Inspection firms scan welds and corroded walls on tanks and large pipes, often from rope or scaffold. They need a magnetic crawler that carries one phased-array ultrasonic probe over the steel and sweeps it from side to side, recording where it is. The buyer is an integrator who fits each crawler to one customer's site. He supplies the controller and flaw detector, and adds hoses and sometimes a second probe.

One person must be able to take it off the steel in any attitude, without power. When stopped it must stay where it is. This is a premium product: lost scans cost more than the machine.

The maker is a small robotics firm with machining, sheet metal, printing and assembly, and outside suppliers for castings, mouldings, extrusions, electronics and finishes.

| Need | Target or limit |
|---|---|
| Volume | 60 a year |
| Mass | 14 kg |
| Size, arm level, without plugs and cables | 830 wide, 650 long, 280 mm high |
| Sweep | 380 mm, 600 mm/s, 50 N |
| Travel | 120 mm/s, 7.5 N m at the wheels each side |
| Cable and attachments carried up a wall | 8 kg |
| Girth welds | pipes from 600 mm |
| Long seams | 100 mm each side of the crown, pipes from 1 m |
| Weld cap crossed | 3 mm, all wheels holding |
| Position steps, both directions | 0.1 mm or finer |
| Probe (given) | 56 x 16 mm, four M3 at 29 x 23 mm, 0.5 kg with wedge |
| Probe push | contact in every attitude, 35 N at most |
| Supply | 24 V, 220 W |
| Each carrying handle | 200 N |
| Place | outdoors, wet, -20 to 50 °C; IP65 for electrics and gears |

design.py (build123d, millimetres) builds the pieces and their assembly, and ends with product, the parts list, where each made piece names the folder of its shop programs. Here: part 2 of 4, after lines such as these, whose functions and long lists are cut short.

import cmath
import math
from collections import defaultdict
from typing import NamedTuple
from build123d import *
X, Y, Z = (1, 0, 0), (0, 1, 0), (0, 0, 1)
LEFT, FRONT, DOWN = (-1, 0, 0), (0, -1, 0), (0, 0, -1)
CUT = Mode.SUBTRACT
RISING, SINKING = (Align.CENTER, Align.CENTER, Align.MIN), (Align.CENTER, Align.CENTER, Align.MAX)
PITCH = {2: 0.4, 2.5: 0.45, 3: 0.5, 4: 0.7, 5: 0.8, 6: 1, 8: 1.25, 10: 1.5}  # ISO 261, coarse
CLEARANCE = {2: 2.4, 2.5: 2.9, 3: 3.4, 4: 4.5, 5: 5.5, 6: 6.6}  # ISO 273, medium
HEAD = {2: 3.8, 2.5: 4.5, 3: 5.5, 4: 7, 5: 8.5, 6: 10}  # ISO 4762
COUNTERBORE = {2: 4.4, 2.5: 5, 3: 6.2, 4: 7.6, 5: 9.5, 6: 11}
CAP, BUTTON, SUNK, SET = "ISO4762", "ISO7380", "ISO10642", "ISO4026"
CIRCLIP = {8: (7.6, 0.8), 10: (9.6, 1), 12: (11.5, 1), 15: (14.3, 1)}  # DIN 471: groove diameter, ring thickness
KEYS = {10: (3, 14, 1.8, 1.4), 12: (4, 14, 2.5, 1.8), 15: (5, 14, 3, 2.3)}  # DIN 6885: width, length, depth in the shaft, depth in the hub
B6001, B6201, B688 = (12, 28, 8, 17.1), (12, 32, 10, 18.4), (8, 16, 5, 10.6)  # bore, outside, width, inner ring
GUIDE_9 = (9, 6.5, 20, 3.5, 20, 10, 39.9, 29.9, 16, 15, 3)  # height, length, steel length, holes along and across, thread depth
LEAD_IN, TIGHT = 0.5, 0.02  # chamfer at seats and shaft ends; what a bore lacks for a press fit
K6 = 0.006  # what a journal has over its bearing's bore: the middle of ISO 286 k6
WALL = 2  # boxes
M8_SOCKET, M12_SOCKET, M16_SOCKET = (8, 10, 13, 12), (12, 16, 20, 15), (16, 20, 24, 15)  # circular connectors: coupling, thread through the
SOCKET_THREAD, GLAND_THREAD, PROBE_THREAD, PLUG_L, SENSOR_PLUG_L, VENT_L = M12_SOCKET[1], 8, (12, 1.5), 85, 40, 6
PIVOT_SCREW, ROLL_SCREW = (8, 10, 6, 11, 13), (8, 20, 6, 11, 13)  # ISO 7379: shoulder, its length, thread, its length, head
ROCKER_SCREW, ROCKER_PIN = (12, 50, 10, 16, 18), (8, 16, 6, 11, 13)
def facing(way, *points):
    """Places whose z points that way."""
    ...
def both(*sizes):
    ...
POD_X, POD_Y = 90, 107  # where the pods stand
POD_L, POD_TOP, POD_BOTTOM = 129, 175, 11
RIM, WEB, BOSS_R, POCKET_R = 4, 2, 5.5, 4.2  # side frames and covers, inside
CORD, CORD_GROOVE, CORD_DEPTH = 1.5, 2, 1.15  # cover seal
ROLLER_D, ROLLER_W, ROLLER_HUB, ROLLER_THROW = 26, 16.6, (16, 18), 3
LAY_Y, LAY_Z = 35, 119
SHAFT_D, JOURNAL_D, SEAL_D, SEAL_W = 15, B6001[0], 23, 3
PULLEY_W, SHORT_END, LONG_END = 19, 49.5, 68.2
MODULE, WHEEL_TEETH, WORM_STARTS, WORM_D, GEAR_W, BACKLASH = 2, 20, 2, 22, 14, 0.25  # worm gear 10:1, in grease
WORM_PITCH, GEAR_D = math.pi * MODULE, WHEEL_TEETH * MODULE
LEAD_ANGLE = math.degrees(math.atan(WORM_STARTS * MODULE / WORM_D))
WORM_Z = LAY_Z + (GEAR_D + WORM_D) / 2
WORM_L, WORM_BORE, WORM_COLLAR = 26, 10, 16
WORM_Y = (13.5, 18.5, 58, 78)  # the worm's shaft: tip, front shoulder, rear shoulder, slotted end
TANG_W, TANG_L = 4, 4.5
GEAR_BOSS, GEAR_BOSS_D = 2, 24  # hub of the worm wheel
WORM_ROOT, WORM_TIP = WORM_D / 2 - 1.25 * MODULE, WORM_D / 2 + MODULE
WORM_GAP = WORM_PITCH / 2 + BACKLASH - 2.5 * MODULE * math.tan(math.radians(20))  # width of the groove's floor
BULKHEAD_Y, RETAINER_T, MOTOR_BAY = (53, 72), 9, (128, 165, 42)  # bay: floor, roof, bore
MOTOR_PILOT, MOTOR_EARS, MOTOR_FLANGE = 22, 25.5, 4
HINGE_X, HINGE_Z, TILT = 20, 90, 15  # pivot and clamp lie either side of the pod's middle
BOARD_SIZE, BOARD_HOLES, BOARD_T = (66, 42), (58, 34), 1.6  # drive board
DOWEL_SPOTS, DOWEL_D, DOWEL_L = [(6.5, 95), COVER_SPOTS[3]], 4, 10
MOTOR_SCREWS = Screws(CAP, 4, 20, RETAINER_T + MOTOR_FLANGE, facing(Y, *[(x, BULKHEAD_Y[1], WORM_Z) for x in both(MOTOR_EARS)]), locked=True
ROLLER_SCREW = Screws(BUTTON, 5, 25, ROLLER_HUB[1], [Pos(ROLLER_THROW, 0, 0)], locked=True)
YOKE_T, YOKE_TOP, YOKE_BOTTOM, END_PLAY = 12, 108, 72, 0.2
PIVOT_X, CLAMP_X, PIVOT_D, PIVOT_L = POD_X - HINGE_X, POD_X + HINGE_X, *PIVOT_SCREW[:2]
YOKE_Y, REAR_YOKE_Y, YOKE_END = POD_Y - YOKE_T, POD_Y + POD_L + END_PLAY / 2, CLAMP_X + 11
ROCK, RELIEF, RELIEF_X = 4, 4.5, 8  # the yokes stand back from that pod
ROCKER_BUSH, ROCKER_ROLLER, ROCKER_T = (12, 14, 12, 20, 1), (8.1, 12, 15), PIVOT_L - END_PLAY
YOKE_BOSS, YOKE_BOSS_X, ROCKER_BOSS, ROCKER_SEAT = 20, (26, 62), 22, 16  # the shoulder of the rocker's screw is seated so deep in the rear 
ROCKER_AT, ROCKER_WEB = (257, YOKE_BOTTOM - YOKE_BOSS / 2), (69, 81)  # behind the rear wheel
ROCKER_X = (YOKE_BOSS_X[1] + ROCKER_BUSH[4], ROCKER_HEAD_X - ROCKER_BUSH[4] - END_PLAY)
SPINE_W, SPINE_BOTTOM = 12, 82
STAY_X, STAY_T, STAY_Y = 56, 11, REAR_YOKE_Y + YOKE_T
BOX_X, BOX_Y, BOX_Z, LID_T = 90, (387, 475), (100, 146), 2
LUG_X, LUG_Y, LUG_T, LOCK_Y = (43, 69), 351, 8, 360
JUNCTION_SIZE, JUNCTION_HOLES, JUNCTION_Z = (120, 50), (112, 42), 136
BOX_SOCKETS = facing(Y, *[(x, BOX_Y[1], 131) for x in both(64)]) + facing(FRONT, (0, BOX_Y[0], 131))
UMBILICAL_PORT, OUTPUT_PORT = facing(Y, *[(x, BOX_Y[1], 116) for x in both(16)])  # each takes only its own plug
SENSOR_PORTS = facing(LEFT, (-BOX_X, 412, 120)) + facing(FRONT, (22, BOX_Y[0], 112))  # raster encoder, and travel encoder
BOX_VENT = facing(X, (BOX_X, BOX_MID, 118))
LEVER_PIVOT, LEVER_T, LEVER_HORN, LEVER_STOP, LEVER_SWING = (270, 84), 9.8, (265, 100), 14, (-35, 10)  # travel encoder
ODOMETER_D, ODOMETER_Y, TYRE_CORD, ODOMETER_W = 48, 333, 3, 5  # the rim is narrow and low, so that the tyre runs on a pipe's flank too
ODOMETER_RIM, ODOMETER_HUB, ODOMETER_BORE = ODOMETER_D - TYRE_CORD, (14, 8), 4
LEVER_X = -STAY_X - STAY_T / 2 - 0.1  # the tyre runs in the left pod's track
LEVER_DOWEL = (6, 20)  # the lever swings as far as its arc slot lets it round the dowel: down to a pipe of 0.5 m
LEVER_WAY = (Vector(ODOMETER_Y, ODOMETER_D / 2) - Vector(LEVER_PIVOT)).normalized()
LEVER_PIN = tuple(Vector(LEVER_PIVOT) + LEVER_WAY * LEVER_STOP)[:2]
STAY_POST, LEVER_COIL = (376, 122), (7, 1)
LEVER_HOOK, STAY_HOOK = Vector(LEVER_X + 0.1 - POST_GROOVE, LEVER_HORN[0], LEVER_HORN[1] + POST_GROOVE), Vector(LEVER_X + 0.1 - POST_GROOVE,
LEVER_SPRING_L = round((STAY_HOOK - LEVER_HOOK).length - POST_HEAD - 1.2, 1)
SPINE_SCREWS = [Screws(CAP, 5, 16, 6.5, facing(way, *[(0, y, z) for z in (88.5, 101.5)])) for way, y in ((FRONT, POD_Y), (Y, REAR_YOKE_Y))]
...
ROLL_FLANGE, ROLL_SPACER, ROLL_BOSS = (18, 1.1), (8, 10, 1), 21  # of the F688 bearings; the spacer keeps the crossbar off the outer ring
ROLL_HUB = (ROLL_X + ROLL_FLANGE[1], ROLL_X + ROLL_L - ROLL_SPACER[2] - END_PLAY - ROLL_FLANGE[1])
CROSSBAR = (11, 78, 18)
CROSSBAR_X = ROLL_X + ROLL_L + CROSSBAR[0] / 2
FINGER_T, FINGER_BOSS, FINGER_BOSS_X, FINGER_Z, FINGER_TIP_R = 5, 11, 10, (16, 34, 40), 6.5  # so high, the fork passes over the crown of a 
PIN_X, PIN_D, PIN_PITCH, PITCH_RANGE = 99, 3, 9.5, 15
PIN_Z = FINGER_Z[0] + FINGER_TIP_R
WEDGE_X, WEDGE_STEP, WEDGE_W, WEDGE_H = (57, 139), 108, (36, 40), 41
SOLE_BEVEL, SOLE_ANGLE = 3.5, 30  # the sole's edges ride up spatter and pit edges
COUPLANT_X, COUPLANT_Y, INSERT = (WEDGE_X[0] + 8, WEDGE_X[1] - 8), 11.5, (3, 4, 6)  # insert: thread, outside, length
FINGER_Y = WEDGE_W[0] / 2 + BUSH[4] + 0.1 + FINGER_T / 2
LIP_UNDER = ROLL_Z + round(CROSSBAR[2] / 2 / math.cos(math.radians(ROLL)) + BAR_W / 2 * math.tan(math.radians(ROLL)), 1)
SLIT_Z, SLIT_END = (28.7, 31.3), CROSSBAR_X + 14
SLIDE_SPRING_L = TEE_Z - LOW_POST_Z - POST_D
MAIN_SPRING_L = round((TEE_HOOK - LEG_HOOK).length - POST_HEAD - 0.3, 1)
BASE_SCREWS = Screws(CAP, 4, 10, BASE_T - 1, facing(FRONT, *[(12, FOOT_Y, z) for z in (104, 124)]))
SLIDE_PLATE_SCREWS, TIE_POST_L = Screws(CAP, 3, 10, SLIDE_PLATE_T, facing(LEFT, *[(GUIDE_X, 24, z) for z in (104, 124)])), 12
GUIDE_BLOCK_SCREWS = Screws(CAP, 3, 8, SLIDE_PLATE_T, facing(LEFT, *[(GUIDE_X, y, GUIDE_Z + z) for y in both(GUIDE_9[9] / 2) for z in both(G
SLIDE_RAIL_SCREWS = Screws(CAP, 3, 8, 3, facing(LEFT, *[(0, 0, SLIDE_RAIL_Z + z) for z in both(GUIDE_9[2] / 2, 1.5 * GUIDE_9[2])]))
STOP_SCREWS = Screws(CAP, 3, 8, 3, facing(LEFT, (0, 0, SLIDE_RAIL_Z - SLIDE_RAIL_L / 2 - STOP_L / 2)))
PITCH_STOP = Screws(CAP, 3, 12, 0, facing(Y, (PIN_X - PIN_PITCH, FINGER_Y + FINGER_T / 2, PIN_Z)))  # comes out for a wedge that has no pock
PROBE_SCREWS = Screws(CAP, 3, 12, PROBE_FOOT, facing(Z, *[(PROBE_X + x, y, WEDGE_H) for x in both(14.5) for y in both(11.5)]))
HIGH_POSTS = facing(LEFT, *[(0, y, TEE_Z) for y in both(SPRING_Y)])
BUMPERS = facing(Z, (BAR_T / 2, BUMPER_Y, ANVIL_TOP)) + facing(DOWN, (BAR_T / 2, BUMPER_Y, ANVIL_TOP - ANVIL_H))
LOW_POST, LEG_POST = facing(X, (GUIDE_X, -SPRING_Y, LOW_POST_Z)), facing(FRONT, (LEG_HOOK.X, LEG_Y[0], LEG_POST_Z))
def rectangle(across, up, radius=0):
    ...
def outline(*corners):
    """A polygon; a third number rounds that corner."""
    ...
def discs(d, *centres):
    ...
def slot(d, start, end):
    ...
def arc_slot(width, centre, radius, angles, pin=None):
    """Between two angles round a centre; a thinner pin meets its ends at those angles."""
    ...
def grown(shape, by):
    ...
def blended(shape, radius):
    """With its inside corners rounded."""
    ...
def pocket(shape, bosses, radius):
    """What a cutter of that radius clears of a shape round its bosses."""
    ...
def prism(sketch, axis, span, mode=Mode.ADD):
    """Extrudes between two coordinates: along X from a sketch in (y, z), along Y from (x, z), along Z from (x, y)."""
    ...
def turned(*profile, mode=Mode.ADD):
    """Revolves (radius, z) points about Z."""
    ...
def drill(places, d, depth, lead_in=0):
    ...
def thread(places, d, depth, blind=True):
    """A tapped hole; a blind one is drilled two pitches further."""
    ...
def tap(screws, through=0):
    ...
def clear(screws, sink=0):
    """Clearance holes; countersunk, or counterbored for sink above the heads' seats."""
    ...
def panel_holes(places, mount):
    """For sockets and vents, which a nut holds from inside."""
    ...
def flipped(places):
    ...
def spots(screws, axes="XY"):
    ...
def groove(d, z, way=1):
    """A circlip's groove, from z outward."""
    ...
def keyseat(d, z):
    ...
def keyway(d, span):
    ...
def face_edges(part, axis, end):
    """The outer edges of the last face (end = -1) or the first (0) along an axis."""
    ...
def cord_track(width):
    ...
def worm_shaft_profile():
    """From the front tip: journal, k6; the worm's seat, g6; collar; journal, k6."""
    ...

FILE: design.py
def worm_shaft_grooves():
    return [(WORM_BORE, -WORM_L / 2, -1), (B6201[0], WORM_Y[2] - LAY_Y + B6201[2], 1)]


def make_worm_shaft():  # slotted for the gearhead's tang
    profile = worm_shaft_profile()
    tip, end = profile[0][1], profile[-1][1]
    with BuildPart() as shaft:
        turned((0, tip), *profile, (0, end))
        for place in worm_shaft_grooves():
            groove(*place)
        keyseat(WORM_BORE, 0)
        prism(rectangle(both(TANG_W / 2), both(JOURNAL_D)), Z, (end - TANG_L, end), CUT)
    return shaft.part


def motor_flange():
    return discs(40, (0, 0)) + slot(13, (-MOTOR_EARS, 0), (MOTOR_EARS, 0))


def make_bearing_retainer():  # its spigot shuts in the worm shaft's rear bearing, its bore centres the gearhead
    spigot = BULKHEAD_Y[1] - WORM_Y[2] - B6201[2] - 0.1
    with BuildPart() as retainer:
        with BuildSketch() as shape:
            add([discs(41, (0, 0)), slot(20, (4 - MOTOR_EARS, 0), (MOTOR_EARS - 4, 0))])
            fillet([v for v in shape.vertices() if 0 < abs(v.X) < 20 and v.Y], 6)
        prism(shape.sketch, Z, (0, RETAINER_T))
        prism(discs(B6201[1] - 0.04, (0, 0)), Z, (-spigot, 0))
        drill([Pos(0, 0, RETAINER_T)], MOTOR_PILOT, RETAINER_T + spigot, LEAD_IN)
        drill([Pos(x, 0, RETAINER_T) for x in both(MOTOR_EARS)], CLEARANCE[MOTOR_SCREWS.d], RETAINER_T)
    return retainer.part


# ================================================================ bridge, junction box and travel encoder
def tilt_arc(side):
    """Its ends stop the pod's tilt."""
    return arc_slot(CLEARANCE[6], (side * PIVOT_X, HINGE_Z), 2 * HINGE_X, [90 - 90 * side + a for a in both(TILT)], 6)


def left_hinge(way, span):
    """Pivot and clamp of the left pod in a yoke; span runs from the outer face to the pod."""
    place = facing(way, (-PIVOT_X, span[0], HINGE_Z))
    drill(place, PIVOT_D, YOKE_T)
    drill(place, 14, YOKE_T - PIVOT_L + END_PLAY)
    prism(tilt_arc(-1) + slot(17, (-19, 95), (-42, 95)), Y, span, CUT)


def yoke_left():
    """The corners of a yoke's left half, from the top round."""
    return [(-YOKE_END, YOKE_TOP, 8), (-YOKE_END, YOKE_BOTTOM, 8), (-50, YOKE_BOTTOM, 20), (-30, SPINE_BOTTOM, 20)]


def make_front_yoke():
    (y, z), turn, r, end = ROCKER_AT, math.radians(ROCK), ROCKER_ROLLER[1] / 2, POD_X + 9
    width = 2 * r + 0.1
    ends = [(PIVOT_X, z + (HINGE_Z - z + s * r) / math.cos(turn) + s * ((y - YOKE_Y) * math.tan(turn) - width / 2)) for s in (-1, 1)]
    bar = outline(*yoke_left(), (45, SPINE_BOTTOM, 20), (PIVOT_X, YOKE_BOTTOM), (end, YOKE_BOTTOM, 4), (end, YOKE_TOP, 4))
    with BuildPart() as yoke:
        prism(blended(bar + slot(width + 12, *ends), 6.2) - slot(width, *ends), Y, (YOKE_Y, POD_Y))
        prism(rectangle((RELIEF_X, end), (0, POD_TOP)), Y, (POD_Y - RELIEF, POD_Y), CUT)
        left_hinge(FRONT, (YOKE_Y, POD_Y))
        clear(SPINE_SCREWS[0], YOKE_T)
        clear(SWIVEL_SCREWS.at(*SWIVELS), YOKE_T)
    return yoke.part


def make_rear_yoke():
    (left, right), face, under = YOKE_BOSS_X, REAR_YOKE_Y + RELIEF, YOKE_BOTTOM - YOKE_BOSS
    seat = facing(X, (right, *ROCKER_AT))
    with BuildPart() as yoke:
        prism(outline(*yoke_left(), (RELIEF_X, SPINE_BOTTOM, 10), (left, YOKE_BOTTOM, 6.2), (left, ROCKER_AT[1]), (right, ROCKER_AT[1]), (right, YOKE_TOP, 3)), Y, (REAR_YOKE_Y, STAY_Y))
        prism(rectangle((RELIEF_X, right), (0, POD_TOP)), Y, (REAR_YOKE_Y, face), CUT)
        prism(rectangle(YOKE_BOSS_X, (under, YOKE_BOTTOM)), Y, [ROCKER_AT[0] + y for y in both(YOKE_BOSS / 2)])
        prism(discs(20, (-POD_X - 1, HINGE_Z)), Y, (REAR_YOKE_Y, STAY_Y), CUT)
        left_hinge(Y, (STAY_Y, REAR_YOKE_Y))
        drill(seat, ROCKER_SCREW[0], ROCKER_SEAT, LEAD_IN)  # H7
        thread(seat, ROCKER_SCREW[2], right - left, False)
        clear(SPINE_SCREWS[1], YOKE_T)
        clear(STAY_SCREWS, YOKE_T)
    return yoke.part


def make_rocker():
    (left, right), (y, z), face, low = ROCKER_X, ROCKER_AT, POD_Y + POD_L, ROCKER_WEB[0]
    shape = outline((left, low), (right, low), (CLAMP_X - 4, YOKE_BOTTOM, 10), (YOKE_END, YOKE_BOTTOM, 8), (YOKE_END, YOKE_TOP, 8), (POD_X + 10, YOKE_TOP, 20), (left, HINGE_Z + 8, 6))
    with BuildPart() as rocker:
        prism(shape - tilt_arc(1) - discs(16, (POD_X, HINGE_Z + 1)), Y, (face, face + ROCKER_T))
        prism(rectangle(ROCKER_X, ROCKER_WEB), Y, (face, y - 3))
        prism(rectangle(ROCKER_X, [z + h for h in both(ROCKER_BOSS / 2)]), Y, [y + w for w in both(ROCKER_BOSS / 2)])
        drill(facing(Y, (PIVOT_X, face + ROCKER_T, HINGE_Z)), PIVOT_D, ROCKER_T)
        for way, x in zip((LEFT, X), ROCKER_X):  # seats of its two bushes, H7
            drill(facing(way, (x, y, z)), ROCKER_BUSH[1], right - left, LEAD_IN)
    return rocker.part


def make_spine():
    with BuildPart() as spine:
        prism(rectangle((POD_Y, REAR_YOKE_Y), (SPINE_BOTTOM, YOKE_TOP)), X, both(SPINE_W / 2))
        for y in (POD_Y + 24, POD_Y + 76):
            prism(slot(14, (y, 95), (y + 29, 95)), X, both(SPINE_W / 2), CUT)
        for screws in SPINE_SCREWS:
            tap(screws)
    return spine.part


def make_box_stay():
    top = BOX_Z[1] - LUG_T
    with BuildPart() as stay:
        prism(outline((STAY_Y, YOKE_BOTTOM + 1), (269, YOKE_BOTTOM + 1, 6.2), (277, YOKE_BOTTOM - 6, 6), (295, YOKE_BOTTOM - 6, 10), (BOX_Y[0], top - 26, 10), (BOX_Y[0], top), (LUG_Y - 4, top),
                      (322, YOKE_TOP, 10), (STAY_Y, YOKE_TOP)) - outline((288, 70, 6.2), (388, 120, 6.2), (339, 120, 6.2), (324.5, 102, 10), (288, 102, 6.2)), X, both(STAY_T / 2))
        tap(STAY_SCREWS.only(0, 1).at(Pos(STAY_X, 0, 0)))
        thread(facing(Z, (0, LOCK_Y, top)), 6, 14)
        thread(facing(LEFT, (-STAY_T / 2, *LEVER_PIVOT)), PIVOT_SCREW[2], STAY_T, False)
        thread(facing(LEFT, (-STAY_T / 2, *STAY_POST)), 3, STAY_T, False)
        drill(facing(LEFT, (-STAY_T / 2, *LEVER_PIN)), LEVER_DOWEL[0] - TIGHT, STAY_T, 0.3)
    return stay.part


def make_junction_box():
    inside = rectangle(both(BOX_X - WALL), (BOX_Y[0] + WALL, BOX_Y[1] - WALL))
    bosses = [discs(9, p) for p in spots(LID_SCREWS)]
    with BuildPart() as box:
        prism(rectangle(both(BOX_X), BOX_Y, 2), Z, BOX_Z)
        for side in (-1, 1):
            prism(outline((side * (LUG_X[0] - 6), BOX_Y[0] + 1), (side * (LUG_X[0] - 6), BOX_Y[0]), (side * LUG_X[0], BOX_Y[0], 4.2), (side * LUG_X[0], LUG_Y, 5), (side * LUG_X[1], LUG_Y, 5),
                          (side * LUG_X[1], BOX_Y[0], 4.2), (side * (LUG_X[1] + 6), BOX_Y[0]), (side * (LUG_X[1] + 6), BOX_Y[0] + 1)), Z, (BOX_Z[1] - LUG_T, BOX_Z[1]))
        chamfer(face_edges(box, Axis.Z, -1), 1)
        prism(pocket(inside, bosses, 5.2), Z, (BOX_Z[0], JUNCTION_Z), CUT)
        prism(pocket(inside, bosses + [discs(7.5, p) for p in spots(JUNCTION_SCREWS)], 5.2), Z, (JUNCTION_Z, BOX_Z[1] - 2), CUT)
        drill(facing(Z, *[(x, LOCK_Y, BOX_Z[1]) for x in both(STAY_X)]), CLEARANCE[6], LUG_T)
        tap(LID_SCREWS)
        tap(JUNCTION_SCREWS)
        panel_holes([*BOX_SOCKETS, OUTPUT_PORT, *BOX_VENT], SOCKET_THREAD)
        panel_holes([UMBILICAL_PORT], M16_SOCKET[1])
        panel_holes(SENSOR_PORTS, M8_SOCKET[1])
    return box.part


def make_junction_lid():
    with BuildPart() as lid:
        prism(rectangle(both(BOX_X), BOX_Y, 2), Z, (BOX_Z[0] - LID_T, BOX_Z[0]))
        clear(LID_SCREWS)
    return lid.part


def make_encoder_lever():
    axle, span = (ODOMETER_Y, ODOMETER_D / 2), (LEVER_X - LEVER_T, LEVER_X)
    angles = [math.degrees(math.atan2(LEVER_WAY.Y, LEVER_WAY.X)) - a for a in LEVER_SWING]
    horn = outline(*[(LEVER_PIVOT[0] + y, LEVER_PIVOT[1]) for y in both(7)], *[(LEVER_HORN[0] - y, LEVER_HORN[1]) for y in both(5)])
    shape = slot(16, LEVER_PIVOT, axle) + [discs(28, axle), horn, arc_slot(15, LEVER_PIVOT, LEVER_STOP, angles)]
    with BuildPart() as lever:
        prism(blended(shape, 5.5), X, span)
        drill(facing(LEFT, (span[0], *LEVER_PIVOT)), PIVOT_D, LEVER_T, 0.3)
        prism(arc_slot(CLEARANCE[6], LEVER_PIVOT, LEVER_STOP, angles, LEVER_DOWEL[0]) + discs(6, axle), X, span, CUT)
        clear(ODOMETER_SCREWS, LEVER_T)
        thread(facing(Z, (LEVER_HOOK.X, *LEVER_HORN)), 3, 6)
    return lever.part


def make_encoder_wheel():
    with BuildPart() as wheel:
        prism(discs(ODOMETER_RIM, (0, 0)), Z, both(ODOMETER_W / 2))
        prism(discs(ODOMETER_HUB[0], (0, 0)), Z, (0, ODOMETER_W / 2 + ODOMETER_HUB[1]))
        prism(discs(ODOMETER_D, (0, 0)) - discs(ODOMETER_D - 2 * TYRE_CORD, (0, 0)), Z, both(TYRE_CORD / 2), CUT)
        drill([Pos(0, 0, ODOMETER_W / 2 + ODOMETER_HUB[1])], ODOMETER_BORE, ODOMETER_W + ODOMETER_HUB[1])
        thread(facing(Y, (0, ODOMETER_HUB[0] / 2, (ODOMETER_W + ODOMETER_HUB[1]) / 2)), 3, ODOMETER_HUB[0] / 2, False)
    return wheel.part


def make_swivel_lug():  # the ends of its arc stop the arm's pitch
    half, (y, z) = SWIVEL_T / 2, SWIVEL_AT
    with BuildPart() as lug:
        prism(outline((YOKE_Y, YOKE_BOTTOM), (YOKE_Y, YOKE_TOP), (y + 6, z + 12, 10), (y - 35, z + 12, 9), (y - 31, z - 14, 20), (y - 20, z - 26, 8), (y + 6, YOKE_BOTTOM, 10)), X, both(half))
        prism(arc_slot(CLEARANCE[6], SWIVEL_AT, SWIVEL_R, [180 + a for a in SWIVEL], 6), X, both(half), CUT)
        drill(facing(X, (half, y, z)), PIVOT_D, SWIVEL_T)
        tap(SWIVEL_SCREWS)
    return lug.part


def make_arm_bracket():
    beam, half = BEAM_W / 2, BRACKET_W / 2
    side = [(BRACKET_FOOT[0] / 2, beam), (BRACKET_FOOT[0] / 2, beam + FOOT_SCREWS.grip), (half, beam + FOOT_SCREWS.grip, 3.2), (half, SWIVEL_AT[0] + 8, 1.5)]
    with BuildPart() as bracket:
        prism(outline(*side, *[(-c[0], *c[1:]) for c in side[::-1]]), Z, (ARM_Z - BEAM_H / 2, BRACKET_TOP))
        thread(facing(X, (half, *SWIVEL_AT), (half, *SWIVEL_CLAMP)), 6, BRACKET_W, False)
        clear(FOOT_SCREWS)
        tap(SUPPORT_SCREWS.only(0).at(Pos(BRACKET_X, 0, 0)))
    return bracket.part


# ================================================================ raster arm
def beam_section():
    side, top = BEAM_W / 2, BEAM_H / 2
    with BuildSketch() as section:
        add(rectangle(both(side), both(top), 1))
        add(outline(*[(s * y, z, r) for s in (1, -1) for y, z, r in [(8.5, SEAT_Z, 0.5), (8.5, SEAT_Z - 3.5, 1), (13.2, SEAT_Z - 3.5, 1), (13.2, SEAT_Z - 1, 1), (INSIDE_W / 2, SEAT_Z - 1, 1), (INSIDE_W / 2, LIP_Z - 1, 1), (WAY_W / 2, LIP_Z + 1, 1),
                                                                    (WAY_W / 2, MOUTH_Z, 1), (MOUTH_W / 2, MOUTH_Z, 0.5), (MOUTH_W / 2, top + 2, 0.5)][::s]]), mode=CUT)
        add(rectangle(both(WAY_W / 2), (STRIP_Z, top)), mode=CUT)
        add(rectangle(both(RETURN_WAY[0] / 2), RETURN_WAY[1:], 1), mode=CUT)  # the belt's return run
        add(discs(4 - PITCH[4], *PORTS), mode=CUT)
        for s in (-1, 1):
            add(rectangle((s * (side - 3), s * side), [SLOT_Z + z for z in both(SLOT_MOUTH / 2)]), mode=CUT)
            add(rectangle((s * (side - SLOT_LIP), s * (side - SLOT_LIP - SLOT_ROOM[0])), [SLOT_Z + z for z in both(SLOT_ROOM[1] / 2)], 0.4), mode=CUT)
            add(rectangle((s * (WAY_W / 2 - STRIP_MAGNET[0]), s * WAY_W / 2), (STRIP_Z - STRIP_MAGNET[1], top)), mode=CUT)
            add(outline((s * side, 15.3), (s * (side - 0.5), 15.8), (s * side, 16.3)), mode=CUT)
            for y in (15.8, 17.8):  # fine grooves along the lips
                add(outline((s * (y - 0.4), top), (s * y, top - 0.4), (s * (y + 0.4), top)), mode=CUT)
    return section.sketch


def make_beam():
    with BuildPart() as beam:
        prism(beam_section(), X, both(BEAM_L / 2))
        for side in (-1, 1):
            thread(facing((side, 0, 0), *[(side * BEAM_L / 2, *p) for p in PORTS]), 4, 12, False)
        tap(RAIL_SCREWS, SEAT_Z - RETURN_WAY[2])
        drill(BEAM_DRAINS, DRAIN_D, BEAM_H / 2)
    return beam.part


def clamp_place(span):
    return Pos(span[0] + CLAMP_OFFSET, 0, STRIP_Z)


def end_block(span, screws):
    """What the drive block and the idler block share."""
    with BuildPart() as block:
        prism(rectangle(both(BLOCK_W / 2), BLOCK_Z), X, span)
        chamfer(block.edges().filter_by(Axis.X).group_by(Axis.Z)[-1], BLOCK_BEVEL)
        prism(rectangle(span, both(CLAMP_W / 2 + 0.2)), Z, (STRIP_Z, BLOCK_Z[1]), CUT)
        prism(rectangle(both(PULLEY_ROOM[0] / 2), both(PULLEY_ROOM[1] / 2), POCKET_R), X, (-PULLEY_ROOM[2], span[1]), CUT)
        drill(facing(LEFT, (span[0], 0, BLOCK_DRAIN_Z)), DRAIN_D, -span[0])
        clear(screws, 5)
        tap(STRIP_SCREWS.at(clamp_place(span)))
    return block.part

def make_drive_block():
    with BuildPart() as block:
        add(end_block(DRIVE_BLOCK_X, BLOCK_SCREWS[0]))
        room = COUPLING_Y - 1
        drill(facing(Y, (0, BLOCK_W / 2, 0)), ARM_PILOT, BLOCK_W / 2 - room)  # for the coupling
        for side, mouth in ((-1, BLOCK_W / 2), (1, room)):  # seats of the 688 bearings, N7
            seat = facing((0, side, 0), (0, side * mouth, 0))
            drill(seat, B688[1] - TIGHT / 2, mouth - ARM_SEAT_Y, LEAD_IN)
            drill(seat, 13, mouth)
        drill(KEY_HOLES[:1], KEY_HOLE, -BLOCK_Z[0])
        drill(HOUSING_DOWELS, DOWEL_D - TIGHT, DOWEL_L / 2 + 1, 0.3)
        tap(ENCODER_SCREWS)
        tap(HOUSING_SCREWS)
    return block.part


def make_idler_block():
    with BuildPart() as block:
        add(end_block(IDLER_BLOCK_X, BLOCK_SCREWS[1]))
        heel = (IDLER_BLOCK_X[0], BLOCK_Z[0])
        prism(rectangle(*[(v, v + IDLER_HEEL_R) for v in heel]) - discs(2 * IDLER_HEEL_R, [v + IDLER_HEEL_R for v in heel]), Y, both(BLOCK_W / 2), CUT)
        prism(slot(B688[0] + 0.05, (0, 0), (TAKE_UP, 0)), Y, both(BLOCK_W / 2), CUT)
        clear(TENSION_SCREWS, 5)
        tap(CAP_SCREWS.at(*CAP_PLACES))
        drill(RIGHT_BUFFERS, BUFFER_STEM[0], BUFFER_STEM[1] + 1)
    return block.part


def make_idler_cap():
    with BuildPart() as cap:
        Cylinder(CAP_D / 2, CAP_T, align=RISING)
        chamfer(face_edges(cap, Axis.Z, -1), LEAD_IN)
        clear(CAP_SCREWS)
    return cap.part


def make_strip_clamp():
    height = BLOCK_Z[1] - STRIP_Z
    with BuildPart() as clamp:
        prism(rectangle(both(CLAMP_L / 2), both(CLAMP_W / 2), 1), Z, (0, height))
        prism(rectangle(both(CLAMP_L / 2), both(STRIP_END_W / 2 + 0.3)), Z, (0, 0.6), CUT)
        clear(STRIP_SCREWS, height)
        tap(STRIP_SET_SCREWS.at(Pos(0, 0, height - STRIP_T)), height)
    return clamp.part


def under_strip(span, height=0):
    """What lies below the cover strip's underside, or below a line so much higher, in x from the carriage's middle and z."""
    r = (STRIP_RUN**2 + STRIP_LIFT**2) / (4 * STRIP_LIFT)
    turn, flat = math.asin(STRIP_RUN / 2 / r), STRIP_Z + height
    rise = lambda side, a: (side * (STRIP_RUN - (r - height) * math.sin(a)), STRIP_Z + r - (r - height) * math.cos(a))
    with BuildSketch() as shape:
        with BuildLine():
            Polyline(rise(-1, 0), (span[0], flat), (span[0], 0), (span[1], 0), (span[1], flat), rise(1, 0))
            ThreePointArc(rise(-1, turn), (0, flat + STRIP_LIFT), rise(1, turn))
            for side in (-1, 1):
                ThreePointArc(*[rise(side, turn * k / 2) for k in range(3)])
        make_face()
    return shape.sketch


def make_pulley_shaft():  # with a flat for the coupling at one end, bored for the encoder's magnet at the other
    r, end = (B688[0] + K6) / 2, ARM_SHAFT_L / 2
    with BuildPart() as shaft:
        Cylinder(r, ARM_SHAFT_L)
        chamfer(shaft.edges().filter_by(GeomType.CIRCLE), 0.3)
        for side in (-1, 1):
            groove(B688[0], side * (ARM_SEAT_Y + B688[2]), side)
        prism(rectangle((B688[0] / 2 - SHAFT_FLAT, r), both(r)), Z, both(4), CUT)
        prism(rectangle(both(r), (B688[0] / 2 - SHAFT_FLAT, r)), Z, (COUPLING_Y + 0.5, end), CUT)
        drill(facing(DOWN, (0, 0, -end)), ENCODER_MAGNET[0] + 0.05, ENCODER_MAGNET[1])
    return shaft.part


def make_idler_axle():  # stands still; two screws draw it along its slots against the belt
    r = (B688[0] - 0.02) / 2
    with BuildPart() as axle:
        Cylinder(r, ARM_SHAFT_L)
        chamfer(axle.edges().filter_by(GeomType.CIRCLE), 0.3)
        thread(facing(LEFT, *[(-r, 0, y) for _, y in spots(TENSION_SCREWS)]), TENSION_SCREWS.d, 2 * r, False)
    return axle.part


def encoder_outline():
    return rectangle(ENCODER_X, both(ENCODER_H / 2), 3)


def make_encoder_box():
    back = -BLOCK_W / 2
    with BuildPart() as box:
        prism(encoder_outline(), Y, (back - ENCODER_T, back))
        prism(rectangle((ENCODER_X[0], ENCODER_X[0] + ENCODER_HEEL[0]), both(ENCODER_H / 2), 3), Y, (back, back + ENCODER_HEEL[1]))
        prism(rectangle((-52, 12), both(6.8), 3.2), Y, (back - ENCODER_T, back - ENCODER_WALL), CUT)  # room for the reader and its cable
        prism(discs(10, (0, 0)), Y, (back - ENCODER_WALL, back - ENCODER_WEB), CUT)
        clear(ENCODER_SCREWS, ENCODER_T)
        tap(ENCODER_LID_SCREWS)
        tap(READER_SCREWS, ENCODER_WALL)
        thread(ENCODER_GLAND, GLAND_THREAD, ENCODER_WALL, False)
    return box.part


def make_encoder_lid():
    back = -BLOCK_W / 2 - ENCODER_T
    with BuildPart() as lid:
        prism(encoder_outline() - discs(COUNTERBORE[3], *spots(ENCODER_SCREWS, "XZ")), Y, (back - ENCODER_LID_T, back))
        clear(ENCODER_LID_SCREWS)
    return lid.part


def housing_outline():
    (left, right), (front, back), (step_x, step_y) = HOUSING_X, HOUSING_Y, HOUSING_STEP
    return outline((left, front, 3), (right, front, 1.5), (right, back, 3), (step_x, back, 3), (step_x, step_y + 7, 6), (left, step_y, 3))


def make_motor_housing():
    inside = grown(housing_outline(), -WALL + 0.01) - rectangle((-50, 80), (0, HOUSING_Y[0] + HOUSING_FRONT))
    bosses = [discs(8, p) for p in spots(FLOOR_SCREWS)] + [rectangle(both(GEARHEAD_BOSS / 2), (0, GEARHEAD_Y), 0.5)]
    bosses.append(rectangle((HOUSING_X[1] - HOME_BOSS[0], 80), (0, HOUSING_Y[0] + HOME_BOSS[1]), 0.5))
    pads = [discs(9, p) for screws in (HOOD_SCREWS, HOOD_REAR_SCREWS, ARM_BOARD_SCREWS) for p in spots(screws)] + [discs(6, HOUSING_DIMPLE[0].position)]
    with BuildPart() as housing:
        prism(housing_outline(), Z, HOUSING_Z)
        chamfer(face_edges(housing, Axis.Z, -1), 1)
        prism(pocket(inside, bosses, POCKET_R), Z, (HOUSING_Z[0], HOUSING_Z[1] - HOUSING_ROOF), CUT)
        prism(pocket(inside, bosses + pads, POCKET_R), Z, (0, HOUSING_Z[1] - WALL), CUT)
        prism(slot(HOUSING_WINDOW[2], *[(HOUSING_WINDOW[0], y) for y in HOUSING_WINDOW[1]]), Z, (0, HOUSING_Z[1]), CUT)
        drill(facing(FRONT, (0, HOUSING_Y[0], 0)), ARM_PILOT, GEARHEAD_Y - HOUSING_Y[0])  # centres the gearhead and holds the coupling
        drill(KEY_HOLES[1:], KEY_HOLE, -HOUSING_Z[0])
        x, _, z = HOUSING_DOWELS[1].position  # a hole for one dowel, a slot for the other
        drill(flipped(HOUSING_DOWELS)[:1], DOWEL_D, DOWEL_L / 2 + 1, 0.3)
        prism(slot(DOWEL_D + 0.03, (x - 0.6, z), (x + 0.6, z)), Y, (HOUSING_Y[0], HOUSING_Y[0] + DOWEL_L / 2 + 1), CUT)
        drill(HOUSING_DIMPLE, 2.5, 2)
        clear(ARM_MOTOR_SCREWS, 5)
        clear(HOUSING_SCREWS)
        drill(ACCESS_HOLES, 6, WALL + 2)  # for the key
        tap(FLOOR_SCREWS)
        tap(HOOD_SCREWS, HOUSING_ROOF)
        clear(HOOD_REAR_SCREWS)
        tap(ARM_BOARD_SCREWS, HOUSING_ROOF)
        panel_holes(HOUSING_SOCKET, SOCKET_THREAD)
        thread(HOME_PLACE, HOME_SWITCH[0], HOME_BOSS[0] + POCKET_R, False)
        drill(LEFT_BUFFERS, BUFFER_STEM[0], BUFFER_STEM[1] + 1)
    return housing.part


def make_housing_floor():
    with BuildPart() as floor:
        prism(housing_outline(), Z, (HOUSING_Z[0] - LID_T, HOUSING_Z[0]))
        clear(FLOOR_SCREWS)
    return floor.part


def make_driver_hood():
    base, shape = HOUSING_Z[1], rectangle(HOOD_X, HOOD_Y, HOOD_R)
    with BuildPart() as hood:
        prism(shape, Z, (base, base + HOOD_H))
        fillet(face_edges(hood, Axis.Z, -1), 1.5)
        prism(pocket(grown(shape, -WALL), [discs(9, p) for p in spots(HOOD_SCREWS) + spots(HOOD_REAR_SCREWS)], POCKET_R), Z, (base, base + HOOD_H - WALL), CUT)
        clear(HOOD_SCREWS, HOOD_H)
        tap(HOOD_REAR_SCREWS)
        panel_holes(HOOD_VENT, SOCKET_THREAD)
    return hood.part


def make_chain_support():
    t, r, web, foot = SHEET_T, BEND_R, SUPPORT_Y[1], BRACKET_TOP
    lower = [(web, SHELF_Z, r + t), (web, foot + t, r), (SUPPORT_Y[0], foot + t), (SUPPORT_Y[0], foot), (web + t, foot, r + t), (web + t, SHELF_Z - t, r)]
    with BuildPart() as support:
        prism(outline(*lower, (TAB_Y - r, SHELF_Z - t), (TAB_Y - r, SHELF_Z)), X, SUPPORT_X)
        prism(outline(*lower, (TAB_Y + t, SHELF_Z - t, r + t), (TAB_Y + t, TAB_TOP), (TAB_Y, TAB_TOP), (TAB_Y, SHELF_Z, r)), X, TAB_X)
        clear(SUPPORT_SCREWS)
        clear(TAB_SCREWS)
    return support.part


# ================================================================ carriage
def make_slider():
    end, waist, floor = SLIDER_L / 2, NECK_L / 2 + 3, BED_Z - 1.5
    side = [(-end, SLIDER_W / 2), (-waist, SLIDER_W / 2), (-waist, NECK_W / 2, 2.2), (waist, NECK_W / 2, 2.2), (waist, SLIDER_W / 2), (end, SLIDER_W / 2)]
    cheeks = [rectangle(both(STRIP_RUN), [s * y for y in CHEEK_Y]) for s in (-1, 1)]
    with BuildPart() as slider:
        prism(outline(*side, *[(c[0], -c[1], *c[2:]) for c in side[::-1]]), Z, (SLIDER_Z, BED_Z))
        prism(rectangle(both(NECK_L / 2), both(NECK_W / 2)), Z, (BED_Z, BRIDGE_Z[0]))
        prism(blended(rectangle(both(NECK_L / 2), both(CHEEK_Y[1])) + cheeks, 3.2), Z, BRIDGE_Z)
        for cheek in cheeks:
            prism(cheek, Z, (BRIDGE_Z[1], SADDLE_UNDER))
        prism(rectangle(both(NECK_L), both(GLIDE[1] / 2 + 0.05)), Z, (BRIDGE_Z[1] - GLIDE[2], SADDLE_UNDER), CUT)
        prism(rectangle(both(GRIP_X[0] - 1.5), both(BELT_WAY[0] / 2), 2.2), Z, (SLIDER_Z, BELT_WAY[1]), CUT)
        for x in both(*GRIP_X):
            prism(slot(2.2, (x, -5), (x, 5)), Z, (floor, BED_Z), CUT)
        for x, y in spots(SLIDER_SCREWS):
            prism(slot(6.4, (x, y), (x, math.copysign(CHEEK_Y[0] - 3.2, y))), Z, (SLIDER_Z + SLIDER_SCREWS.grip, BED_Z), CUT)
        clear(SLIDER_SCREWS)
        tap(BELT_SCREWS)
        tap(GLIDE_SCREW, BRIDGE_Z[1] - GLIDE[2] - BELT_WAY[1])
        tap(SADDLE_SCREWS, SADDLE_UNDER - BRIDGE_Z[0])
    return slider.part


def make_strip_glide():  # the cover strip slides over it
    with BuildPart() as glide:
        prism(under_strip(both(SADDLE_L)) & rectangle(both(GLIDE[0] / 2), (BRIDGE_Z[1] - GLIDE[2], SADDLE_UNDER)), Y, both(GLIDE[1] / 2))
        clear(GLIDE_SCREW, SADDLE_T)
    return glide.part


def belt_clamp_outline():
    return rectangle([BELT_CLAMP_X + x for x in both(BELT_CLAMP[0] / 2)], both(BELT_CLAMP[1] / 2), 2)


def make_belt_clamp():
    with BuildPart() as clamp:
        prism(belt_clamp_outline(), Z, (BED_Z + BELT_SCREWS.grip - BELT_CLAMP[2], BED_Z + BELT_SCREWS.grip))
        clear(BELT_SCREWS.only(2, 3))
    return clamp.part


def make_saddle():
    (front, back), (bottom, top) = SADDLE_Y, SADDLE_Z
    with BuildPart() as saddle:
        prism(outline((front, bottom), (front + SADDLE_T, bottom), (front + SADDLE_T, SADDLE_UNDER), (back, SADDLE_UNDER), (back, top), (front, top, 3)), X, both(SADDLE_L / 2))
        for side in (-1, 1):
            prism(rectangle((side * (SADDLE_L / 2 - 3), side * SADDLE_L / 2), (bottom, bottom + 3)) - discs(6, (side * (SADDLE_L / 2 - 3), bottom + 3)), Y, (front, front + SADDLE_T), CUT)
        prism(rectangle(both(SADDLE_L / 2), (21, 23.4)), Z, (top - 1.5, top), CUT)
        thread(facing(FRONT, *[(x, front, 25.5) for x in both(10.5)]), 4, SADDLE_T, False)  # spare holes for a second holder
        tap(BASE_SCREWS.at(Pos(0, HOLDER_Y, -ARM_Z)), SADDLE_T)
        clear(SADDLE_SCREWS)
        clear(GUIDE_SCREWS, SADDLE_T)
        clear(FLAG_SCREWS, SADDLE_T)
        tap(POST_SCREWS, SADDLE_T)
    return saddle.part


def make_strip_guide():  # one at each end of the saddle lays the cover strip down on the beam and wipes it
    with BuildPart() as guide:
        prism(rectangle((GUIDE_START, SADDLE_L / 2), (STRIP_Z, SADDLE_UNDER)) - under_strip(both(SADDLE_L), STRIP_T + 0.03), Y, both(STRIP_W / 2))
        tap(GUIDE_SCREWS.only(1), SADDLE_UNDER - STRIP_Z)
    return guide.part


def make_home_flag():  # its nose meets the left buffers, and its tongue trips the home switch
    (tip, nose, bar), end = FLAG_Z, FLAG_L / 2
    face = HOME_SWITCH[3] + HOME_GAP - BUFFER[1] - end
    with BuildPart() as flag:
        prism(outline((-end, SADDLE_UNDER), (-end, nose), (face, nose, 2.2), (face, tip), (face + FLAG_T, tip), (face + FLAG_T, bar, 3.2), (end, bar), (end, SADDLE_UNDER)), Y, FLAG_Y)
        tap(FLAG_SCREWS.only(0))
        tap(FLAG_SCREWS.only(1), SADDLE_UNDER - bar)
    return flag.part


def make_chain_post():
    base, (front, back, thick) = SADDLE_Z[1], POST_FOOT
    with BuildPart() as post:
        prism(outline((front, base), (back, base), (back, base + thick), (POST_Y + POST_T, base + thick, 3.2), (POST_Y + POST_T, CHAIN_Z[1] + 1), (POST_Y, CHAIN_Z[1] + 1),
                      (POST_Y, base + 3, 6), (front, base + 3)), X, both(POST_W / 2))
        clear(POST_SCREWS)
        tap(CHAIN_SCREWS, POST_T)
    return post.part


# ================================================================ probe holder
def make_holder_bracket():
    (bottom, top), (left, right), waist, anvil = BASE_Z, LEG_X, BASE_Z[0] - 7, (ANVIL_TOP - ANVIL_H, ANVIL_TOP)
    leg = [(right, LEG_Z, 2.5), (left, LEG_Z, 2.5), (left, top, 3)]
    with BuildPart() as bracket:
        prism(outline(*leg, (BASE_X[1], top, 3), (BASE_X[1], bottom, 3), (right, bottom, 6.2)), Y, (FOOT_Y - BASE_T, FOOT_Y))
        prism(outline(*leg, (right, top, 3), (right, anvil[1], 2.2), (BAR_T, anvil[1]), (BAR_T, anvil[0]), (right, anvil[0], 2.2)), Y, (LEG_Y[0], FOOT_Y))
        prism(rectangle((0, BAR_T), anvil), Y, (BAR_W / 2 + 1, LEG_Y[0]))
        prism(outline((FOOT_Y, waist - 3), (FOOT_Y, LEG_Z), (LEG_Y[1], LEG_Z)), X, LEG_X, CUT)
        clear(BASE_SCREWS, BASE_T)
        tap(SLIDE_PLATE_SCREWS, right - BASE_X[0])
        thread(LEG_POST, 3, FOOT_Y - LEG_Y[0], False)
        thread(BUMPERS[:1], BUMPER[2], ANVIL_H, False)
    return bracket.part


def make_slide_plate():
    with BuildPart() as plate:
        prism(rectangle(SLIDE_PLATE_Y, SLIDE_PLATE_Z, 3), X, (GUIDE_X - SLIDE_PLATE_T, GUIDE_X))
        clear(SLIDE_PLATE_SCREWS)
        clear(GUIDE_BLOCK_SCREWS)
        thread(LOW_POST, 3, SLIDE_PLATE_T, False)
    return plate.part


def make_slide_bar():
    (left, right), top = ROLL_HUB, LIP_UNDER + 4
    lug = rectangle((0, BUMPER_Y + BUMPER[0] / 2), (BAR_LUG_TOP - ANVIL_H, BAR_LUG_TOP))
    with BuildPart() as bar:
        prism(rectangle(both(BAR_W / 2), (ROLL_Z, TEE_Z)) + slot(TEE_H, (-SPRING_Y, TEE_Z), (SPRING_Y, TEE_Z)) + lug, X, (0, BAR_T))
        # foot with the seat of the roll pivot's bearings, N7; its lip stops the crossbar
        prism(blended(rectangle(both(BAR_W / 2), (ROLL_Z, top)) + discs(ROLL_BOSS, (0, ROLL_Z)), 3.2), X, ROLL_HUB)
        prism(rectangle(both(BAR_W / 2), (LIP_UNDER, top)), X, (right, right + 8))
        for way, x in zip((LEFT, X), ROLL_HUB):
            drill(facing(way, (x, 0, ROLL_Z)), B688[1] - TIGHT / 2, right - left, 0.3)
        tap(SLIDE_RAIL_SCREWS, BAR_T)
        tap(STOP_SCREWS, BAR_T)
        thread(HIGH_POSTS, 3, BAR_T, False)
    return bar.part


def make_slide_stop():  # keeps the block on its rail while the holder is off its bracket
    top = SLIDE_RAIL_Z - SLIDE_RAIL_L / 2
    with BuildPart() as stop:
        prism(rectangle(both(5), (top - STOP_L, top), 1.5), X, (-GUIDE_9[1], 0))
        clear(STOP_SCREWS, GUIDE_9[1])
    return stop.part


def make_crossbar():
    with BuildPart() as bar:
        prism(rectangle(both(CROSSBAR[0] / 2), both(CROSSBAR[2] / 2), 2), Y, both(CROSSBAR[1] / 2))
        thread(facing(LEFT, (-CROSSBAR[0] / 2, 0, 0)), ROLL_SCREW[2], CROSSBAR[0], False)
    return bar.part


def make_fork_finger():
    bottom, waist, hump = FINGER_Z
    with BuildPart() as finger:
        prism(outline((FINGER_BOSS_X, bottom), (31, bottom), (PIN_X - 27, bottom + 2.5, 1.6), (PIN_X - 24.5, bottom), (PIN_X, bottom), (PIN_X, bottom + 2 * FINGER_TIP_R), (40, waist, 8), (31, hump, 6), (FINGER_BOSS_X, hump))
              + discs(2 * FINGER_TIP_R, (PIN_X, PIN_Z)), Y, both(FINGER_T / 2))
        with BuildSketch() as boss:
            add([discs(FINGER_BOSS, (FINGER_BOSS_X, 0)), rectangle((FINGER_BOSS_X, 2 * FINGER_BOSS_X), both(FINGER_T / 2))])
            fillet([v for v in boss.vertices() if FINGER_BOSS_X < v.X < 2 * FINGER_BOSS_X - 1], 2.1)  # the boss blends in with the cutter's radius
        prism(boss.sketch, Z, (bottom, hump))
        # the knurled screw draws the slit shut on the crossbar
        prism(rectangle([CROSSBAR_X + x for x in both(CROSSBAR[0] / 2 + 0.02)], [ROLL_Z + z for z in both(CROSSBAR[2] / 2 + 0.02)], 1.6), Y, both(FINGER_BOSS), CUT)
        prism(slot(SLIT_Z[1] - SLIT_Z[0], (0, sum(SLIT_Z) / 2), (SLIT_END, sum(SLIT_Z) / 2)), Y, both(FINGER_BOSS), CUT)
        drill(facing(Z, (FINGER_BOSS_X, 0, hump)), CLEARANCE[4], hump - SLIT_Z[1])
        thread(facing(Z, (FINGER_BOSS_X, 0, SLIT_Z[0])), 4, SLIT_Z[0] - bottom, False)
        drill(facing(Y, *[(PIN_X - k * PIN_PITCH, FINGER_T / 2, PIN_Z) for k in (0, 2)]), PIN_D - TIGHT, FINGER_T)
        tap(PITCH_STOP.at(Pos(0, -FINGER_Y, 0)), FINGER_T)
    return finger.part


def sole_outline():
    return grown(rectangle(WEDGE_X, both(WEDGE_W[0] / 2)), -SOLE_BEVEL)


def make_wedge():
    with BuildPart() as wedge:
        prism(rectangle((WEDGE_X[0], WEDGE_STEP), both(WEDGE_W[0] / 2)) + rectangle((WEDGE_STEP, WEDGE_X[1]), both(WEDGE_W[1] / 2)), Z, (0, WEDGE_H))
        spread = WEDGE_H / math.tan(math.radians(SOLE_ANGLE)) - SOLE_BEVEL
        loft([sole_outline(), Pos(0, 0, WEDGE_H) * rectangle((WEDGE_X[0] - spread, WEDGE_X[1] + spread), both(WEDGE_W[0] / 2 + spread))], ruled=True, mode=Mode.INTERSECT)
        drill(PROBE_SCREWS.places, INSERT[1], INSERT[2] + 1)
        for side in (-1, 1):
            drill(facing((0, side, 0), (PIN_X, side * WEDGE_W[0] / 2, PIN_Z)), BUSH[1], 7)
        drill(facing(Y, (PIN_X - PIN_PITCH, WEDGE_W[0] / 2, PIN_Z)), 8, 7)  # the stop screw swings in this
        for y in both(COUPLANT_Y):  # couplant holes and grooves
            drill(facing(Z, (COUPLANT_X[0], y, WEDGE_H)), 4, WEDGE_H)
            prism(slot(4.6, *[(x, y) for x in COUPLANT_X]), Z, (0, 1), CUT)
    return wedge.part


def tension_spring(outer, wire, length):
    with BuildPart() as spring:
        prism(discs(outer, (0, 0)) - discs(outer - 2 * wire, (0, 0)), Z, (0, length))
    return spring.part


def make_slide_spring():
    return tension_spring(*SLIDE_COIL, SLIDE_SPRING_L)


def make_main_spring():  # with the slide spring it presses the wedge on with 14 N; 11 N at the bottom of the slide and 22 N at its top
    return tension_spring(*MAIN_COIL, MAIN_SPRING_L)


def make_lever_spring():  # presses the tyre on with 9 N on plate, and with 4.5 N or more in any attitude on a pipe of 0.5 m
    return tension_spring(*LEVER_COIL, LEVER_SPRING_L)


def bare_board(size, holes):
    with BuildPart() as board:
        prism(rectangle(both(size[0] / 2), both(size[1] / 2), 2), Z, (0, BOARD_T))
        drill([Pos(x, y, BOARD_T) for x in both(holes[0] / 2) for y in both(holes[1] / 2)], 3.2, BOARD_T)
    return board.part


def make_drive_board():
    return bare_board(BOARD_SIZE, BOARD_HOLES)


def make_junction_board():
    return bare_board(JUNCTION_SIZE, JUNCTION_HOLES)


# ================================================================ bought parts
def hex_socket(top, across, depth):
    with BuildSketch(mode=Mode.PRIVATE) as hexagon:
        RegularPolygon(across / 2, 6, major_radius=False)
    prism(hexagon.sketch, Z, (top - depth, top), CUT)


def hexagon(across, span):
    with BuildSketch(mode=Mode.PRIVATE) as shape:
        RegularPolygon(across / 2, 6, major_radius=False)
    prism(shape.sketch, Z, span)


def make_screw(standard, d, length, *_):
    r, tip = d / 2, 0.12 * d
    shank = [(0, -length), (r - tip, -length), (r, tip - length)]
    with BuildPart() as screw:
        if standard == CAP:
            turned(*shank, (r, 0), (HEAD[d] / 2, 0), (HEAD[d] / 2, 0.9 * d), (HEAD[d] / 2 - 0.1 * d, d), (0, d))
            hex_socket(d, 0.8 * d, 0.55 * d)
        elif standard == BUTTON:
            turned(*shank, (r, 0), (0.95 * d, 0), (0.95 * d, 0.1 * d), (0.75 * d, 0.38 * d), (0.42 * d, 0.55 * d), (0, 0.55 * d))
            hex_socket(0.55 * d, 0.62 * d, 0.35 * d)
        elif standard == SUNK:
            turned(*shank, (r, -0.62 * d), (1.12 * d, 0), (0, 0))
            hex_socket(0, 0.62 * d, 0.38 * d)
        else:
            turned(*shank, (r, 0), (0, 0))
            hex_socket(0, 0.5 * d, 0.45 * d)
    return screw.part


def make_shoulder_screw(d, length, thread_d, thread_l, head_d):
    head = round(0.7 * d, 1)
    with BuildPart() as screw:
        turned((0, -length - thread_l), (thread_d / 2, -length - thread_l), (thread_d / 2, -length), (d / 2 - 0.02, -length), (d / 2 - 0.02, 0),
               (head_d / 2, 0), (head_d / 2, head - 0.4), (head_d / 2 - 0.4, head), (0, head))
        hex_socket(head, d / 2, 0.6 * head)
    return screw.part


def make_ring(bore, outside, width, start=0):
    """Washers, spacers, magnets and bearing rings."""
    with BuildPart() as ring:
        prism(discs(outside, (0, 0)) - discs(bore, (0, 0)) if bore else discs(outside, (0, 0)), Z, (start, start + width))
    return ring.part


def make_inner_ring(bearing):
    return make_ring(bearing[0], bearing[3], bearing[2])


def make_outer_ring(bearing, flange=None):
    _, outside, width, inner = bearing
    r, race = outside / 2, (outside + inner) / 4 + 0.5
    with BuildPart() as ring:  # with its two seals
        turned((inner / 2 + 0.05, 0.3), (race, 0.3), (race, 0), (r - 0.3, 0), (r, 0.3), (r, width - 0.3), (r - 0.3, width), (race, width), (race, width - 0.3), (inner / 2 + 0.05, width - 0.3))
        if flange:
            prism(discs(flange[0], (0, 0)) - discs(2 * race, (0, 0)), Z, (width - flange[1], width))
    return ring.part


def make_dowel(d, length):
    with BuildPart() as pin:
        Cylinder(d / 2, length, align=RISING)
        chamfer(pin.edges().filter_by(GeomType.CIRCLE), 0.1 * d)
    return pin.part


def make_circlip(d):
    root, thick = CIRCLIP[d]
    lug = root / 2 + 1.6
    with BuildPart() as clip:
        prism(discs(root + 3, (0, 0.35)) + discs(3.2, (-2, -lug + 0.5), (2, -lug + 0.5)) - discs(root, (0, 0)) - rectangle(both(0.4), (-d, 0)) - discs(1.2, (-2, -lug + 0.3), (2, -lug + 0.3)), Z, (0, thick))
    return clip.part


def make_key(d):
    width, length, depth, _ = KEYS[d]
    with BuildPart() as key:
        prism(slot(width, (0, (width - length) / 2), (0, (length - width) / 2)), Y, (d / 2 - depth, d / 2 - depth + width))
    return key.part

def make_lip_seal():
    with BuildPart() as seal:
        turned((SHAFT_D / 2, 0), (SEAL_D / 2, 0), (SEAL_D / 2, SEAL_W), (SEAL_D / 2 - 1.2, SEAL_W), (SEAL_D / 2 - 1.2, 1.2), (SHAFT_D / 2 + 1.2, 1.2), (SHAFT_D / 2 + 0.8, 2.4), (SHAFT_D / 2 - 0.1, 2.4), (SHAFT_D / 2 - 0.1, 1.8))
    return seal.part


def make_cover_seal():  # round cord, squeezed by 23% in its groove; its section is drawn square
    with BuildPart() as cord:
        prism(cord_track(CORD), X, both(CORD_DEPTH / 2 + 0.15))
    return cord.part


def make_cover_strip():  # its ends are trimmed to pass between the clamps' screws; its lifted stretch travels with the carriage, and is drawn standing still
    ends = (DRIVE_X + DRIVE_BLOCK_X[0] + 2 - CARRIAGE_X, IDLER_X - IDLER_BLOCK_X[0] - 2 - CARRIAGE_X)
    side = [(ends[0], STRIP_END_W / 2), (ends[0] + CLAMP_L, STRIP_END_W / 2), (ends[0] + CLAMP_L + 3, STRIP_W / 2),
            (ends[1] - CLAMP_L - 3, STRIP_W / 2), (ends[1] - CLAMP_L, STRIP_END_W / 2), (ends[1], STRIP_END_W / 2)]
    with BuildPart() as strip:
        prism(under_strip(ends, STRIP_T) - under_strip(ends), Y, both(STRIP_W / 2))
        prism(outline(*side, *[(x, -y) for x, y in side[::-1]]), Z, (0, SADDLE_UNDER), Mode.INTERSECT)
    return strip.part


def make_strip_magnet():
    with BuildPart() as tape:
        prism(rectangle(both(STRIP_MAGNET[0] / 2 - 0.05), (-STRIP_MAGNET[1], 0)), X, both(BEAM_L / 2))
    return tape.part


def make_tyre():
    with BuildPart() as tyre:
        Torus((ODOMETER_D - TYRE_CORD) / 2, TYRE_CORD / 2)
    return tyre.part


def make_pulley(belt, teeth, bore, width, flange, phase=0):
    """A flanged pulley without a hub; a groove lies phase pitches past +y. The 12 bore has a keyway, the 8 bore a set screw; the idler runs on its sleeve."""
    pitch, belt_w, _, land, tooth = belt
    r = teeth * pitch / (2 * math.pi) - land - 0.02
    with BuildPart() as pulley:
        with BuildSketch() as rim:
            Circle(r)
            with PolarLocations(r, teeth, 90 + 360 * phase / teeth):
                add(outline((1, -0.42 * pitch), (1, 0.42 * pitch), (0, 0.38 * pitch), (-tooth - 0.1, 0.2 * pitch), (-tooth - 0.1, -0.2 * pitch), (0, -0.38 * pitch)), mode=CUT)
        prism(rim.sketch, Z, both(belt_w / 2 + 0.5))
        for s in (-1, 1):
            prism(discs(flange, (0, 0)), Z, (s * (belt_w / 2 + 0.5), s * (belt_w / 2 + 1.5)))
        prism(discs(bore + 5, (0, 0)), Z, both(width / 2))
        prism(discs(bore, (0, 0)), Z, both(width / 2), CUT)
        if bore in KEYS:
            keyway(bore, both(width / 2))
        elif bore == B688[0]:
            thread(facing(X, (r, 0, 0)), 3, r, False)
    return pulley.part


def make_belt(belt, teeth, centres, phase=0, bend=0):
    """Round two like pulleys, at the origin and at x = centres; a roller bends the upper run in. phase shifts the teeth, in pitches from the bottom of the first."""
    pitch, width, back, land, tooth = belt
    r, roller = teeth * pitch / (2 * math.pi), ROLLER_D / 2 + back
    wrap, span = ((math.pi + bend) * r, r), ((centres / 2 - (r + roller) * math.sin(bend)) / math.cos(bend), 0)
    stretches = [wrap, span, *[(2 * bend * roller, -roller)] * bool(bend), span, wrap, (centres, 0)]  # length and radius, clockwise
    starts = [sum(length for length, _ in stretches[:k]) for k in range(len(stretches) + 1)]

    def point(s, h):
        at, way = -1j * r, -1
        for (length, radius), start in zip(stretches, starts):
            step = min(max(s % starts[-1] - start, 0), length)
            turn = cmath.exp(-1j * step / radius) if radius else 1
            at, way = at + (1j * way * radius * (turn - 1) if radius else way * step), way * turn
        return (at + 1j * way * h).real, (at + 1j * way * h).imag

    with BuildSketch() as outside:
        with BuildLine():
            for (length, radius), start in zip(stretches, starts):
                first, middle, last = (point(start + k * length / 2, back) for k in range(3))
                ThreePointArc(first, middle, last) if radius else Line(first, last)
        make_face()
    flanks = [(-0.34, -land), (-0.16, -land - tooth), (0.16, -land - tooth), (0.34, -land)]
    inside = [point((k + phase + u) * pitch, h) for k in range(round(starts[-1] / pitch)) for u, h in flanks]
    with BuildPart() as band:
        prism(outside.sketch - outline(*inside), Z, both(width / 2))
    return band.part


def make_worm():  # right hand; a groove faces +x at z = 0
    end, lead = WORM_L / 2, WORM_STARTS * WORM_PITCH
    mouth = WORM_GAP / 2 + (WORM_TIP + 0.5 - WORM_ROOT) * math.tan(math.radians(20))
    section = Plane.XZ * outline((WORM_ROOT, -WORM_GAP / 2), (WORM_TIP + 0.5, -mouth), (WORM_TIP + 0.5, mouth), (WORM_ROOT, WORM_GAP / 2))
    one_turn = sweep(section, Helix(lead, lead, WORM_D / 2), is_frenet=True)
    with BuildPart() as worm:
        turned((WORM_BORE / 2, -end), (WORM_TIP - 2, -end), (WORM_TIP, 2 - end), (WORM_TIP, end - 2), (WORM_TIP - 2, end), (WORM_BORE / 2, end))
        for k in range(-2 * WORM_STARTS, WORM_STARTS + 1):
            add(Pos(0, 0, k * WORM_PITCH) * one_turn, mode=CUT)
        keyway(WORM_BORE, both(end))
    return worm.part


def make_worm_wheel():  # one tooth lies along +x at z = 0
    # the throat wraps the worm; the flanks, which the maker's hob hollows to match it, are drawn as helical involutes
    pitch_r, pressure = GEAR_D / 2, math.radians(20)
    base, root, tip = pitch_r * math.cos(pressure), pitch_r - 1.25 * MODULE, pitch_r + 1.3 * MODULE
    involute = lambda a: math.tan(a) - a
    half = lambda r: math.degrees(math.pi / (2 * WHEEL_TEETH) + involute(pressure) - involute(math.acos(min(base / r, 1))))
    twist = math.degrees(GEAR_W * math.tan(math.radians(LEAD_ANGLE)) / pitch_r)
    radii = [base + (tip - base) * (k / 4) ** 1.5 for k in range(5)]
    polar = lambda r, a: Vector(r, 0).rotate(Axis.Z, a - twist / 2)
    with BuildSketch() as teeth:
        with BuildLine():
            for a in (360 * k / WHEEL_TEETH for k in range(WHEEL_TEETH)):
                Line(polar(root, a - half(base)), polar(base, a - half(base)))
                Spline(*[polar(r, a - half(r)) for r in radii])
                ThreePointArc(polar(tip, a - half(tip)), polar(tip, a), polar(tip, a + half(tip)))
                Spline(*[polar(r, a + half(r)) for r in radii[::-1]])
                Polyline(polar(base, a + half(base)), polar(root, a + half(base)), polar(root, a + 360 / WHEEL_TEETH - half(base)))
        make_face()
    with BuildPart() as wheel:
        add(Solid.extrude_linear_with_rotation(Pos(0, 0, -GEAR_W / 2) * teeth.face(), (0, 0, -GEAR_W / 2), (0, 0, GEAR_W), twist))
        revolve(Plane.XZ * discs(WORM_D - 2 * MODULE, (WORM_Z - LAY_Z, 0)), Axis.Z, mode=CUT)
        Cylinder(GEAR_BOSS_D / 2, GEAR_W + 2 * GEAR_BOSS)
        for way in (Z, DOWN):
            drill(facing(way, Vector(way) * (GEAR_W / 2 + GEAR_BOSS)), SHAFT_D, GEAR_W, LEAD_IN)
        keyway(SHAFT_D, both(GEAR_W))
    return wheel.part


def make_tension_roller():
    return make_ring(ROLLER_HUB[0] + 0.1, ROLLER_D, ROLLER_W, PULLEY_W / 2 - ROLLER_W / 2)


def make_roller_hub():  # a key in its socket turns it about its screw, which then clamps it
    with BuildPart() as hub:
        prism(discs(ROLLER_HUB[0], (0, 0)) - discs(CLEARANCE[ROLLER_SCREW.d], (ROLLER_THROW, 0)), Z, (0, ROLLER_HUB[1]))
        with BuildSketch(Plane.XY.offset(ROLLER_HUB[1])):
            with Locations((-5.3, 0)):
                RegularPolygon(1.5, 6, major_radius=False, rotation=30)
        extrude(amount=-4, mode=CUT)
    return hub.part


def make_coupling():  # two hubs and the acetal disc between them, as one piece
    d, length, hub = COUPLING
    with BuildPart() as coupling:
        prism(discs(d - 0.6, (0, 0)), Z, (0, length))
        for span in ((0, hub), (length - hub, length)):
            prism(discs(d, (0, 0)), Z, span)
            prism(discs(B688[0] + 0.02, (0, 0)), Z, span, CUT)
        thread(facing(Y, *[(0, d / 2, z) for z in COUPLING_SPOTS]), COUPLING_SCREWS.d, d / 2, False)
    return coupling.part


def make_rail(guide, length):
    width, height, pitch, sink = guide[:4]
    with BuildPart() as rail:
        prism(rail_section(guide, 0), X, both(length / 2))
        with Locations((0, 0, height)):
            with GridLocations(pitch, 1, round(length / pitch), 1):
                CounterBoreHole(1.75, 3, sink)
    return rail.part


def rail_section(guide, play):
    w, h = guide[0] / 2 + play, guide[1]
    side = [(w, 0), (w, 0.45 * h), (w - 0.8, 0.58 * h), (w - 0.8, 0.68 * h), (w, 0.8 * h), (w, h + play)]
    return outline(*side, *[(-y, z) for y, z in side[::-1]])


def block_holes(guide):
    return [(x, y, guide[5]) for x in both(guide[8] / 2) for y in both(guide[9] / 2)]


def make_guide_block(guide):
    width, height, length, steel = guide[4:8]
    gap = round(0.22 * height)
    with BuildPart() as block:
        prism(rectangle(both(width / 2), (gap, height)), X, both(steel / 2))
        prism(rectangle(both(width / 2 - 0.3), (gap, height - 0.4)), X, both(length / 2))
        prism(rail_section(guide, 0.1), X, both(length / 2), CUT)
        drill(facing(Z, *block_holes(guide)), 3, guide[10])
    return block.part
